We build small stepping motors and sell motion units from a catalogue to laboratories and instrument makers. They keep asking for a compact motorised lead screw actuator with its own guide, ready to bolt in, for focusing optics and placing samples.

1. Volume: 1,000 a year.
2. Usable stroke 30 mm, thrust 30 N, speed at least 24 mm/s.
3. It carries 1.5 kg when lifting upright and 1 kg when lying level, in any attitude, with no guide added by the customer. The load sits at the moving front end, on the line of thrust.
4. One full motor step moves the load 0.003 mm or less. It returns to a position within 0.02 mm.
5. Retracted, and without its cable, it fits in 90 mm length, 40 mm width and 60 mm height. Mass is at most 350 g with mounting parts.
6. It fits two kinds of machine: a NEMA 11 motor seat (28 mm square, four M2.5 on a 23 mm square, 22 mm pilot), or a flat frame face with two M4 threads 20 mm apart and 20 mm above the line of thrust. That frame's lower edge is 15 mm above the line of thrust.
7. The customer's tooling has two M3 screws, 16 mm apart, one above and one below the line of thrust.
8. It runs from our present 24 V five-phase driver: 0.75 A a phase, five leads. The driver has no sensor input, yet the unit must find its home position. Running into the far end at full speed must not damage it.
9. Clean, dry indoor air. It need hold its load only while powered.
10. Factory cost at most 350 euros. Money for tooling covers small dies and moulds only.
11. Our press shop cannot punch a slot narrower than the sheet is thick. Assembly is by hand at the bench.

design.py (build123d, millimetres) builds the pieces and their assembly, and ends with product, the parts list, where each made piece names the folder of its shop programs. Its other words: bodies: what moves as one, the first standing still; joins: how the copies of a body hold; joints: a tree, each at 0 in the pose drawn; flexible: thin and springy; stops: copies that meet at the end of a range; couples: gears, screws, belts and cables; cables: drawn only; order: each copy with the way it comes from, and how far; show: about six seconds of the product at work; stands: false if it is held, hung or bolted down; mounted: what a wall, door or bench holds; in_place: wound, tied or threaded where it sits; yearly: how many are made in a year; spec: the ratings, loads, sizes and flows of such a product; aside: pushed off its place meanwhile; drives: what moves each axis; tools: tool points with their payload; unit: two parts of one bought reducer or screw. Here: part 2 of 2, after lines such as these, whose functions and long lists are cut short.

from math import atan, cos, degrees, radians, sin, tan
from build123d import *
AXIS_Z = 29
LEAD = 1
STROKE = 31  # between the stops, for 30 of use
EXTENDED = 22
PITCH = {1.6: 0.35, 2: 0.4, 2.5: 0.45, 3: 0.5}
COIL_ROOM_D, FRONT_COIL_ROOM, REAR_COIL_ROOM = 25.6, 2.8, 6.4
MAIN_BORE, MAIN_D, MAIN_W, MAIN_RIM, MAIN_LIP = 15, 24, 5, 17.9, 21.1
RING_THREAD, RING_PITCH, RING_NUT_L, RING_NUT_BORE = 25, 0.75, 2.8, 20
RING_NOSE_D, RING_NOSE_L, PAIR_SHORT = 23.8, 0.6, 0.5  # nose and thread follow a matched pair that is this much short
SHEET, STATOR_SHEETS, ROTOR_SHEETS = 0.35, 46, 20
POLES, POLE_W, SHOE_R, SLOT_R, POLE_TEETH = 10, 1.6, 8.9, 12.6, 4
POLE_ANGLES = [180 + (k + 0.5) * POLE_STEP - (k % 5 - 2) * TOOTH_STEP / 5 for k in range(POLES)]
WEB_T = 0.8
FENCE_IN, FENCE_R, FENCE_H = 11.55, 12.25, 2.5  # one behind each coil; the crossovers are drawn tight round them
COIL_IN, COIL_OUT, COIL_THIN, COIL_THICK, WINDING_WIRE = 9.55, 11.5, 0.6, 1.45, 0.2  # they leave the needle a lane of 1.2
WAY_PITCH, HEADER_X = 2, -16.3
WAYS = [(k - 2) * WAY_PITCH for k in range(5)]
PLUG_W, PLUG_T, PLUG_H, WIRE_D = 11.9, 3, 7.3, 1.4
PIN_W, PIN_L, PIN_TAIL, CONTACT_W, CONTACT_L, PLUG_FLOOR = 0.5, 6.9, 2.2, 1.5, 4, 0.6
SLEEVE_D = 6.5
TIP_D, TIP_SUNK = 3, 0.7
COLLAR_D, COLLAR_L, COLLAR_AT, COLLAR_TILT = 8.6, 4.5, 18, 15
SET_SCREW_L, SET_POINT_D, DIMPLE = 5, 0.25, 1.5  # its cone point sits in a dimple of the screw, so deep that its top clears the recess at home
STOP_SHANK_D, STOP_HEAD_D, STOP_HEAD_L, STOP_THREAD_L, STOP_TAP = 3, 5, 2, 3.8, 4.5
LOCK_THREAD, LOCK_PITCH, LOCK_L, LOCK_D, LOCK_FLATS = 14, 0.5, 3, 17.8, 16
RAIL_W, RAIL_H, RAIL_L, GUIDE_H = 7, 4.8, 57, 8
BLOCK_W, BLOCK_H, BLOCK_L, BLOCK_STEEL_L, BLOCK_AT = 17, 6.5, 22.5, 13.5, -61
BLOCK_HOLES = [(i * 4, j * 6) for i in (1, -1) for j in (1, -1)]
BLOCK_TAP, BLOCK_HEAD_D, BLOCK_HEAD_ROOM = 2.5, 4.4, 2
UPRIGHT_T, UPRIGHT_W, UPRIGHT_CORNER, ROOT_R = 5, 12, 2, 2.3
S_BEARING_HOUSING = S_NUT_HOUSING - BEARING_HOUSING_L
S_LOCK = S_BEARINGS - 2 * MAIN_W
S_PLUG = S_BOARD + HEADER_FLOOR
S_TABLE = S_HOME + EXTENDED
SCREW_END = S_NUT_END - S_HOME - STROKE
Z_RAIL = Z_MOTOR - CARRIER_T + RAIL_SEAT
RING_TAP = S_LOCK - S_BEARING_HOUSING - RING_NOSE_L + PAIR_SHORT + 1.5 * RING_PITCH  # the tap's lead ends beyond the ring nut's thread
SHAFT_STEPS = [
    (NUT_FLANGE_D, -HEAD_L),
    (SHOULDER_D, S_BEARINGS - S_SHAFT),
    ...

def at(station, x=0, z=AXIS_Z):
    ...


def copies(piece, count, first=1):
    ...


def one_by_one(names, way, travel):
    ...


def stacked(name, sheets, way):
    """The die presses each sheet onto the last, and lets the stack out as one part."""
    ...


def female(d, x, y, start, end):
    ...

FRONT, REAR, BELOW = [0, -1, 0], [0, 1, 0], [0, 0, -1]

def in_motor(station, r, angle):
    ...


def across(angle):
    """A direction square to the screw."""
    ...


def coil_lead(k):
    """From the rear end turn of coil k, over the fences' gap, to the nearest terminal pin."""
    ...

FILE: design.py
def crossover(k):
    """The wire runs on from the front end turn of coil k, out between two fences and round their backs, to the coil opposite."""
    pole, r, level = POLE_ANGLES[k], COIL_OUT - 0.3, S_BEARING_HOUSING + WEB_T + 0.2 + k / 8
    behind = [["motor", in_motor(level, FENCE_R + 0.6 * WINDING_WIRE, pole + a), across(pole + a + 90)] for a in range(22, 160, 17)]
    leaves, enters = (["motor", in_motor(level, r, pole + a), across(pole + a + way)] for a, way in ((14, 45), (166, 135)))
    return {"d": WINDING_WIRE, "finish": "copper", "through": [leaves, *behind, enters]}


def motor_lead(way, colour):
    """From the plug it turns back beside the hood and arches into the sleeve."""
    mouth, z = S_PLUG + PLUG_H, AXIS_Z + way
    return {"d": WIRE_D, "finish": colour, "through": [
        ["motor", at(S_PLUG + PLUG_FLOOR + CONTACT_L, HEADER_X, z), FRONT],
        ["motor", at(mouth + 2.4, HEADER_X - 4.4, z + 1.5), [-1, 0, 0.35]],
        ["motor", at(mouth - 2.5, HEADER_X - 8.8, z + 4), [0, 1, 0.25]],
        ["motor", [-25, 60, 36 + 0.7 * way], [-0.1, 1, 0]],
        ["motor", [-27, 73, 29.5 + 0.4 * way], SLEEVE[0][1]]]}


SLEEVE = [
    ([-27, 72, 30], [0.1, 1, -0.55]),
    ([-19, 103, 13], [0.5, 1, -0.35]),
    ([0, 116, 15], [1, -0.1, 0.45]),
    ([2, 96, 22], [-0.6, -1, -0.1]),
    ([-19, 75, 15], [-1, -0.1, -0.1]),
    ([-28, 89, 20], [-0.2, 1, 0.3]),
    ([-27, 108, 21], [0.7, 1, -0.1]),
    ([-6, 117, 18], [1, -0.1, 0]),
    ([14, 113, 19], [1, -0.1, 0.1]),
]
DRIVER_PLUG = [SLEEVE[-1], ([23, 112, 20], SLEEVE[-1][1])]

STATOR, ROTOR = copies("Stator lamination", STATOR_SHEETS), copies("Rotor lamination", 2 * ROTOR_SHEETS)
FRONT_CAP, REAR_CAP = ROTOR[:ROTOR_SHEETS], ROTOR[ROTOR_SHEETS:]
ALUMINIUM, BLACK = "aluminium 6061-T6", "#1e2226 paint"
BALL_SCREW = "ground ball screw 4 x 1, C5, ends machined, with flanged nut 10 x 12"
GUIDE = "miniature linear ball guide, size 7, stainless, rail 57"
MAIN_BEARING = "angular contact ball bearing 71802, 15 x 24 x 5, of a pair matched back to back (DB) with 20 N of preload"
REAR_BEARING = "ball bearing MR128ZZ, 8 x 12 x 3.5"
HEADER = "wire-to-board header, 5 ways, 2 mm pitch, upright, 2 A"
PLUG = "keyed crimp plug, 5 ways, 2 mm pitch, 2 A"

product = {
    "name": "Guided ball-screw stepper cylinder, 28 mm frame, 30 mm stroke",
    "yearly": 1000,
    "pieces": {
        "Table": {"folder": "table", "material": ALUMINIUM, "finish": "aluminium"},
        "Mounting plate": {"folder": "mounting_plate", "material": "mild steel S235", "finish": "nickel"},
        "Flange": {"folder": "flange", "material": ALUMINIUM, "finish": BLACK},  # only its rim is black; the motor face is masked and bare
        "Nut housing": {"folder": "nut_housing", "material": ALUMINIUM, "finish": BLACK},
        "Bearing housing": {"folder": "bearing_housing", "material": ALUMINIUM, "finish": BLACK,
                            "threads": [{"male": False, "d": RING_THREAD, "pitch": RING_PITCH, "from": [0, 0, FRONT_COIL_ROOM], "to": [0, 0, RING_TAP]}]},
        "Rear housing": {"folder": "rear_housing", "material": ALUMINIUM, "finish": BLACK},
        "Carrier": {"folder": "carrier", "material": ALUMINIUM, "finish": "aluminium"},
        "Rotor shaft": {"folder": "rotor_shaft", "material": "stainless steel 303", "finish": "stainless steel",
                        "threads": [{"male": True, "d": LOCK_THREAD, "pitch": LOCK_PITCH, "from": [0, 0, SHAFT_STEPS[3][1]], "to": [0, 0, SHAFT_STEPS[4][1]]}]},
        "Lock nut": {"folder": "lock_nut", "material": "free-cutting steel 11SMnPb30", "finish": "blackened steel",
                     "threads": [{"male": False, "d": LOCK_THREAD, "pitch": LOCK_PITCH, "from": [0, 0, 0], "to": [0, 0, -LOCK_L]}]},
        "Ring nut": {"folder": "ring_nut", "material": "free-cutting steel 11SMnPb30", "finish": "blackened steel",
                     "threads": [{"male": True, "d": RING_THREAD, "pitch": RING_PITCH, "from": [0, 0, -RING_NOSE_L], "to": [0, 0, -RING_NUT_L]}]},
        "Collar": {"folder": "collar", "material": ALUMINIUM, "finish": "aluminium"},
        "Tip bush": {"folder": "tip_bush", "material": "steel C45", "finish": "nickel"},
        "Stator lamination": {"folder": "stator_lamination", "material": "electrical steel M270-35A", "finish": "#1c1c1c paint"},  # only the outside of the finished stack is painted
        "Rotor lamination": {"folder": "rotor_lamination", "material": "electrical steel M270-35A", "finish": "steel"},
        "Insulator": {"folder": "insulator", "material": "PA6", "finish": "#e6e0cc plastic"},
        "Terminal insulator": {"folder": "terminal_insulator", "material": "PA6", "finish": "#e6e0cc plastic"},
        "Hood": {"folder": "hood", "material": "PA6", "finish": "#24282e plastic"},
        "Board": {"folder": "board", "material": "FR4", "finish": "green plastic"},
        "Coil": {"bought": "enamelled copper winding wire 0.2 mm, 28 turns, 0.7 ohm, 0.75 A", "material": "copper", "finish": "copper", "grams": 0.36},
        "Magnet": {"bought": "NdFeB ring magnet 14.6 x 9.1 x 2, axially oriented, magnetised in the closed motor", "material": "NdFeB", "finish": "nickel", "grams": 1.5},
        "Terminal pin": {"bought": "tinned brass terminal pin 0.6 x 5, barbed", "material": "brass", "finish": "tin", "grams": 0.013},
        "Header": {"bought": HEADER, "material": "PA6", "finish": "#efe9d8 plastic", "grams": 0.2},
        "Header pin": {"bought": HEADER, "material": "brass", "finish": "tin", "grams": 0.015},
        "Plug": {"bought": PLUG, "material": "PA6", "finish": "white plastic", "grams": 0.2},
        "Plug contact": {"bought": PLUG, "material": "phosphor bronze", "finish": "tin", "grams": 0.04},
        "Ball screw": {"bought": BALL_SCREW, "material": "steel", "finish": "steel", "grams": 5.3,
                       "threads": [{"male": True, "d": TIP_D, "pitch": PITCH[TIP_D], "from": [0, 0, -TIP_SUNK], "to": [0, 0, -UPRIGHT_T]},
                                   female(2, 0, 0, SCREW_END, SCREW_END + STOP_TAP)]},
        "Ball nut": {"bought": BALL_SCREW, "material": "steel", "finish": "steel", "grams": 9},
        "Guide rail": {"bought": GUIDE, "material": "stainless steel", "finish": "stainless steel", "grams": 12.5},
        "Guide block": {"bought": GUIDE, "material": "stainless steel", "finish": "black plastic", "grams": 10,  # the finish is that of its end caps; the body is bare steel
                        "threads": [female(2, x, y, -GUIDE_H, BLOCK_TAP - GUIDE_H) for x, y in BLOCK_HOLES]},
        "Main bearing outer ring": {"bought": MAIN_BEARING, "material": "steel", "finish": "steel", "grams": 3.7},
        "Main bearing inner ring": {"bought": MAIN_BEARING, "material": "steel", "finish": "steel", "grams": 3.6},
        "Rear bearing outer ring": {"bought": REAR_BEARING, "material": "steel", "finish": "steel", "grams": 0.6},
        "Rear bearing inner ring": {"bought": REAR_BEARING, "material": "steel", "finish": "steel", "grams": 0.5},
        "Wave washer": {"bought": "wave spring washer 11.8 x 10 x 0.15, crest to crest, 3 turns of 3.5 waves, free height 2.4, 10 N at 1.0", "material": "spring steel", "finish": "blackened steel", "grams": 0.11, "flexible": True},
        "Plate screw": {"bought": "ISO4762 M2.5x10", "finish": "stainless steel"},
        "Nut screw": {"bought": "ISO4762 M2.5x6"},
        "Carrier screw": {"bought": "ISO4762 M2x5"},
        "Rail screw": {"bought": "ISO4762 M2x5"},
        "Block screw": {"bought": "ISO7045 M2x4"},
        "Tie screw": {"bought": "ISO7380 M2.5x30", "finish": "blackened steel"},
        "Flange screw": {"bought": "ISO7045 M1.6x16", "finish": "stainless steel"},
        "Set screw": {"bought": "cone point set screw ISO 4027 M2.5 x 5, 45H", "material": "steel", "finish": "blackened steel", "grams": 0.13,
                      "threads": [{"male": True, "d": 2.5, "pitch": PITCH[2.5], "from": [0, 0, 0], "to": [0, 0, 1.1 - SET_SCREW_L]}]},
        "Tip nut": {"bought": "ISO4032 M3", "finish": "stainless steel"},
        "Stop washer": {"bought": "hardened thrust washer 3.1 x 5.5 x 0.5", "material": "steel", "finish": "steel", "grams": 0.06},
        "Buffer": {"bought": "polyurethane buffer sleeve 3 x 5 x 2.5, 90 Shore A", "material": "TPU", "finish": "#c8a040 rubber", "grams": 0.04},
        "Stop screw": {"bought": "socket shoulder screw M2, shoulder 3 x 3", "material": "steel", "finish": "blackened steel", "grams": 0.5,
                       "threads": [{"male": True, "d": 2, "pitch": PITCH[2], "from": [0, 0, 0], "to": [0, 0, -STOP_THREAD_L]}]},
        "Dowel": {"bought": "ISO2338 2x5"},
        "Stator dowel": {"bought": "ISO2338 2x22"},
    },
    "bodies": {
        "motor": ["Mounting plate-1", "Nut housing-1", "Bearing housing-1"],
        "rotor": ["Rotor shaft-1", "Lock nut-1", "Magnet-1", "Ball nut-1", "Rear bearing inner ring-1", *copies("Main bearing inner ring", 2), *copies("Nut screw", 4), *ROTOR],
        "table": ["Table-1", "Guide block-1", "Ball screw-1", "Stop washer-1", "Buffer-1", "Stop screw-1", "Collar-1", "Set screw-1", "Tip bush-1", "Tip nut-1", *copies("Block screw", 4)],
    },
    "joins": [
        *[[a, b, "press"] for stack in (STATOR, FRONT_CAP, REAR_CAP) for a, b in zip(stack, stack[1:])],  # peg in pit
        *[[sheet, "Rotor shaft-1", "glue"] for sheet in [*ROTOR, "Magnet-1"]],
        *[[coil, end, "tie"] for coil in copies("Coil", POLES) for end in ("Insulator-1", "Terminal insulator-1")],
        *[[pin, "Terminal insulator-1", "press"] for pin in copies("Terminal pin", 5)],
        *[[pin, "Board-1", "solder"] for pin in [*copies("Terminal pin", 5), *copies("Header pin", 5)]],
        ["Plug-1", "Header-1", "press"],  # the connector's friction lock, mated and parted by hand
        *[[ring, "Rotor shaft-1", "press"] for ring in [*copies("Main bearing inner ring", 2), "Rear bearing inner ring-1"]],
        # Retaining compound on the dowels
        ["Dowel-1", "Nut housing-1", "glue"],
        *[[dowel, "Bearing housing-1", "glue"] for dowel in copies("Stator dowel", 2)],
        # Thread locker on all that turns or takes the screw's torque
        *[[part, "Rotor shaft-1", "glue"] for part in ["Lock nut-1", *copies("Nut screw", 4)]],
        ["Ring nut-1", "Bearing housing-1", "glue"],
        *[[part, "Ball screw-1", "glue"] for part in ("Tip nut-1", "Stop screw-1")],
        ["Set screw-1", "Collar-1", "glue"],
    ],
    "joints": [
        {"name": "stroke", "type": "slide", "on": "motor", "moves": "table", "at": at(S_TABLE + BLOCK_AT, 0, Z_RAIL - RAIL_H / 2), "axis": FRONT, "range": [-EXTENDED, STROKE - EXTENDED]},
        {"name": "rotor", "type": "hinge", "on": "motor", "moves": "rotor", "at": at(S_LOCK + MAIN_W), "axis": FRONT},
    ],
    "stops": [
        {"joint": "stroke", "at": -EXTENDED, "between": ["Collar-1", "Flange-1"]},
        {"joint": "stroke", "at": STROKE - EXTENDED, "between": ["Stop washer-1", "Ball nut-1"]},
    ],
    "couples": [{"follows": "rotor", "drive": "stroke", "ratio": -360 / LEAD, "between": ["Ball nut-1", "Ball screw-1"], "unit": True}],
    "drives": [{"joint": "stroke", "by": ["Coil-1", "Magnet-1"], "rated": 30, "peak": 160, "speed": 24, "brake": False}],
    "tools": [{"on": "Table-1", "at": at(S_TABLE), "payload_kg": 1.5}],  # lifted upright; 1 kg when it lies level
    # One rail: 24 V DC, 1 A, feeds the five-phase microstepping driver, which is a unit of its own; the machine's stop button cuts that rail.
    # The driver gives 0.75 A a phase: driver plug, five 0.2 mm2 leads in their sleeve, plug, header, board, five terminal pins.
    # Each phase is two opposite coils in series, 1.4 ohm, between two pins; the five close a pentagon. No brake, encoder, sensor or fan is fitted.
    "cables": [
        *[motor_lead(way, f"{colour} plastic") for way, colour in zip(WAYS, ("#1f4f9c", "#d8405f", "#ee9a5c", "#6fae7a", "#34343c"))],
        {"d": SLEEVE_D, "finish": "black rubber", "through": [["motor", place, way] for place, way in SLEEVE]},
        {"d": 8, "finish": "#77777d plastic", "through": [["motor", place, way] for place, way in DRIVER_PLUG]},
        *[coil_lead(k) for k in range(POLES)],  # each is wrapped round its pin and soldered
        *[crossover(k) for k in range(0, POLES, 2)],
    ],
    "order": [
        # Each stack is ground on a mandrel, and the stator's bore honed, before anything is fitted to it.
        stacked("stator stack", STATOR, REAR),
        stacked("front rotor stack", FRONT_CAP, REAR),
        stacked("rear rotor stack", REAR_CAP[::-1], FRONT),
        {"group": "stop", "steps": [{"put": ["Stop screw-1"]}, *one_by_one(["Buffer-1", "Stop washer-1"], FRONT, 8)]},
        {"group": "screw", "steps": [
            {"put": ["Ball screw-1", "Ball nut-1"]},
            {"put": ["@stop"], "from": REAR, "travel": 8},
        ]},
        {"group": "rotor", "steps": [
            {"put": ["Rotor shaft-1"]},
            *[{"put": [f"Main bearing inner ring-{k}", f"Main bearing outer ring-{k}"], "from": REAR, "travel": 45} for k in (1, 2)],
            # While the adhesive sets, a jig centres both stacks by their ground teeth, and a blade in a gap of each holds them half a pitch apart.
            *one_by_one(["Lock nut-1", "@front rotor stack", "Magnet-1", "@rear rotor stack"], REAR, 35),
            {"put": ["Rear bearing inner ring-1", "Rear bearing outer ring-1"], "from": REAR, "travel": 8},
            {"put": ["@screw"], "from": FRONT, "travel": 30},
            {"put": copies("Nut screw", 4), "from": FRONT, "travel": 10},
        ]},
        {"group": "stator", "steps": [
            {"put": ["@stator stack"]},
            {"put": ["Insulator-1"], "from": FRONT, "travel": 12},
            {"put": ["Terminal insulator-1"], "from": REAR, "travel": 12},
            {"put": copies("Terminal pin", 5), "from": REAR, "travel": 8},
            {"put": copies("Coil", POLES), "in_place": "wound"},  # then the wraps are soldered, and coils and crossovers varnished
            {"put": ["Board-1"], "from": REAR, "travel": 8},
            {"put": ["Header-1", *copies("Header pin", 5)], "from": FRONT, "travel": 25},
        ]},
        {"group": "rear end", "steps": [
            {"put": ["Rear housing-1"]},
            {"put": ["Wave washer-1"], "from": FRONT, "travel": 12},
            {"put": ["Hood-1"], "from": FRONT, "travel": 12},
        ]},
        {"group": "front end", "steps": [
            {"put": ["Nut housing-1"]},
            {"put": ["Dowel-1"], "from": REAR, "travel": 8},
        ]},
        {"put": ["Bearing housing-1"]},
        {"put": copies("Stator dowel", 2), "from": REAR, "travel": 8},
        {"put": ["@front end"], "from": FRONT, "travel": 8},
        {"put": ["Flange-1"], "from": FRONT, "travel": 8},
        {"put": copies("Flange screw", 4), "from": FRONT, "travel": 20},
        # The rotor is clamped in its bearings, and not yet magnetised, when the stator slides over it on the dowels.
        {"put": ["@rotor"], "from": REAR, "travel": 95},
        {"put": ["Ring nut-1"], "from": REAR, "travel": 32},
        {"put": ["@stator"], "from": REAR, "travel": 30},
        {"put": ["@rear end"], "from": REAR, "travel": 15},
        {"put": copies("Tie screw", 4), "from": REAR, "travel": 35},
        {"put": ["Collar-1"], "from": FRONT, "travel": 22},
        {"put": ["Set screw-1"], "from": across(90 + COLLAR_TILT), "travel": 8},
        {"put": ["Tip bush-1"], "from": FRONT, "travel": 14},
        {"put": ["Carrier-1"], "from": BELOW, "travel": 10},
        {"put": copies("Carrier screw", 4), "from": BELOW, "travel": 10},
        # Rail and block are each pressed against their datum flank while their screws are tightened.
        {"put": ["Guide rail-1", "Guide block-1"], "from": BELOW, "travel": 10},
        {"put": ["Rail screw-1", "Rail screw-3", "Rail screw-4"], "from": BELOW, "travel": 12},
        {"put": ["Rail screw-2"], "from": BELOW, "travel": 12, "aside": {"Guide block-1": [0, 18, 0]}},
        {"put": ["Table-1"], "from": FRONT, "travel": 80},
        {"put": copies("Block screw", 4), "from": BELOW, "travel": 8},
        {"put": ["Tip nut-1"], "from": FRONT, "travel": 8},  # tightened with the table run home, where the ball nut centres the tip in its wide hole
        {"put": ["Mounting plate-1"], "path": [[0, -4, 0], [0, 0, 35]]},
        {"put": copies("Plate screw", 4), "from": FRONT, "travel": 15},
        {"put": ["Plug-1", *copies("Plug contact", 5)], "from": FRONT, "travel": 12},
    ],
    "show": [
        {"move": {"stroke": STROKE - EXTENDED - 0.5}, "seconds": 0.8},
        {"move": {"stroke": 0.5 - EXTENDED}, "seconds": 1.8},
        {"move": {"stroke": STROKE - EXTENDED - 0.5}, "seconds": 1.8},
        {"move": {"stroke": -10}, "seconds": 1},
        {"move": {"stroke": 0}, "seconds": 0.7},
    ],
    "stands": False,
    "mounted": ["Mounting plate-1"],
    "spec": {
        "grams": 295,  # 250 for the cylinder, and an estimated 45 for the mounting plate
        "volts": 24,
        "work": [{"drive": "stroke", "by": "motor", "out": "stroke", "travel": 30, "newtons": 30, "rated": 30}],
        "loads": [{"on": "Table-1", "newtons": 30, "way": REAR, "at": at(S_TABLE)}],
        "mates": [["Flange-1", "NEMA 11"]],
    },
}
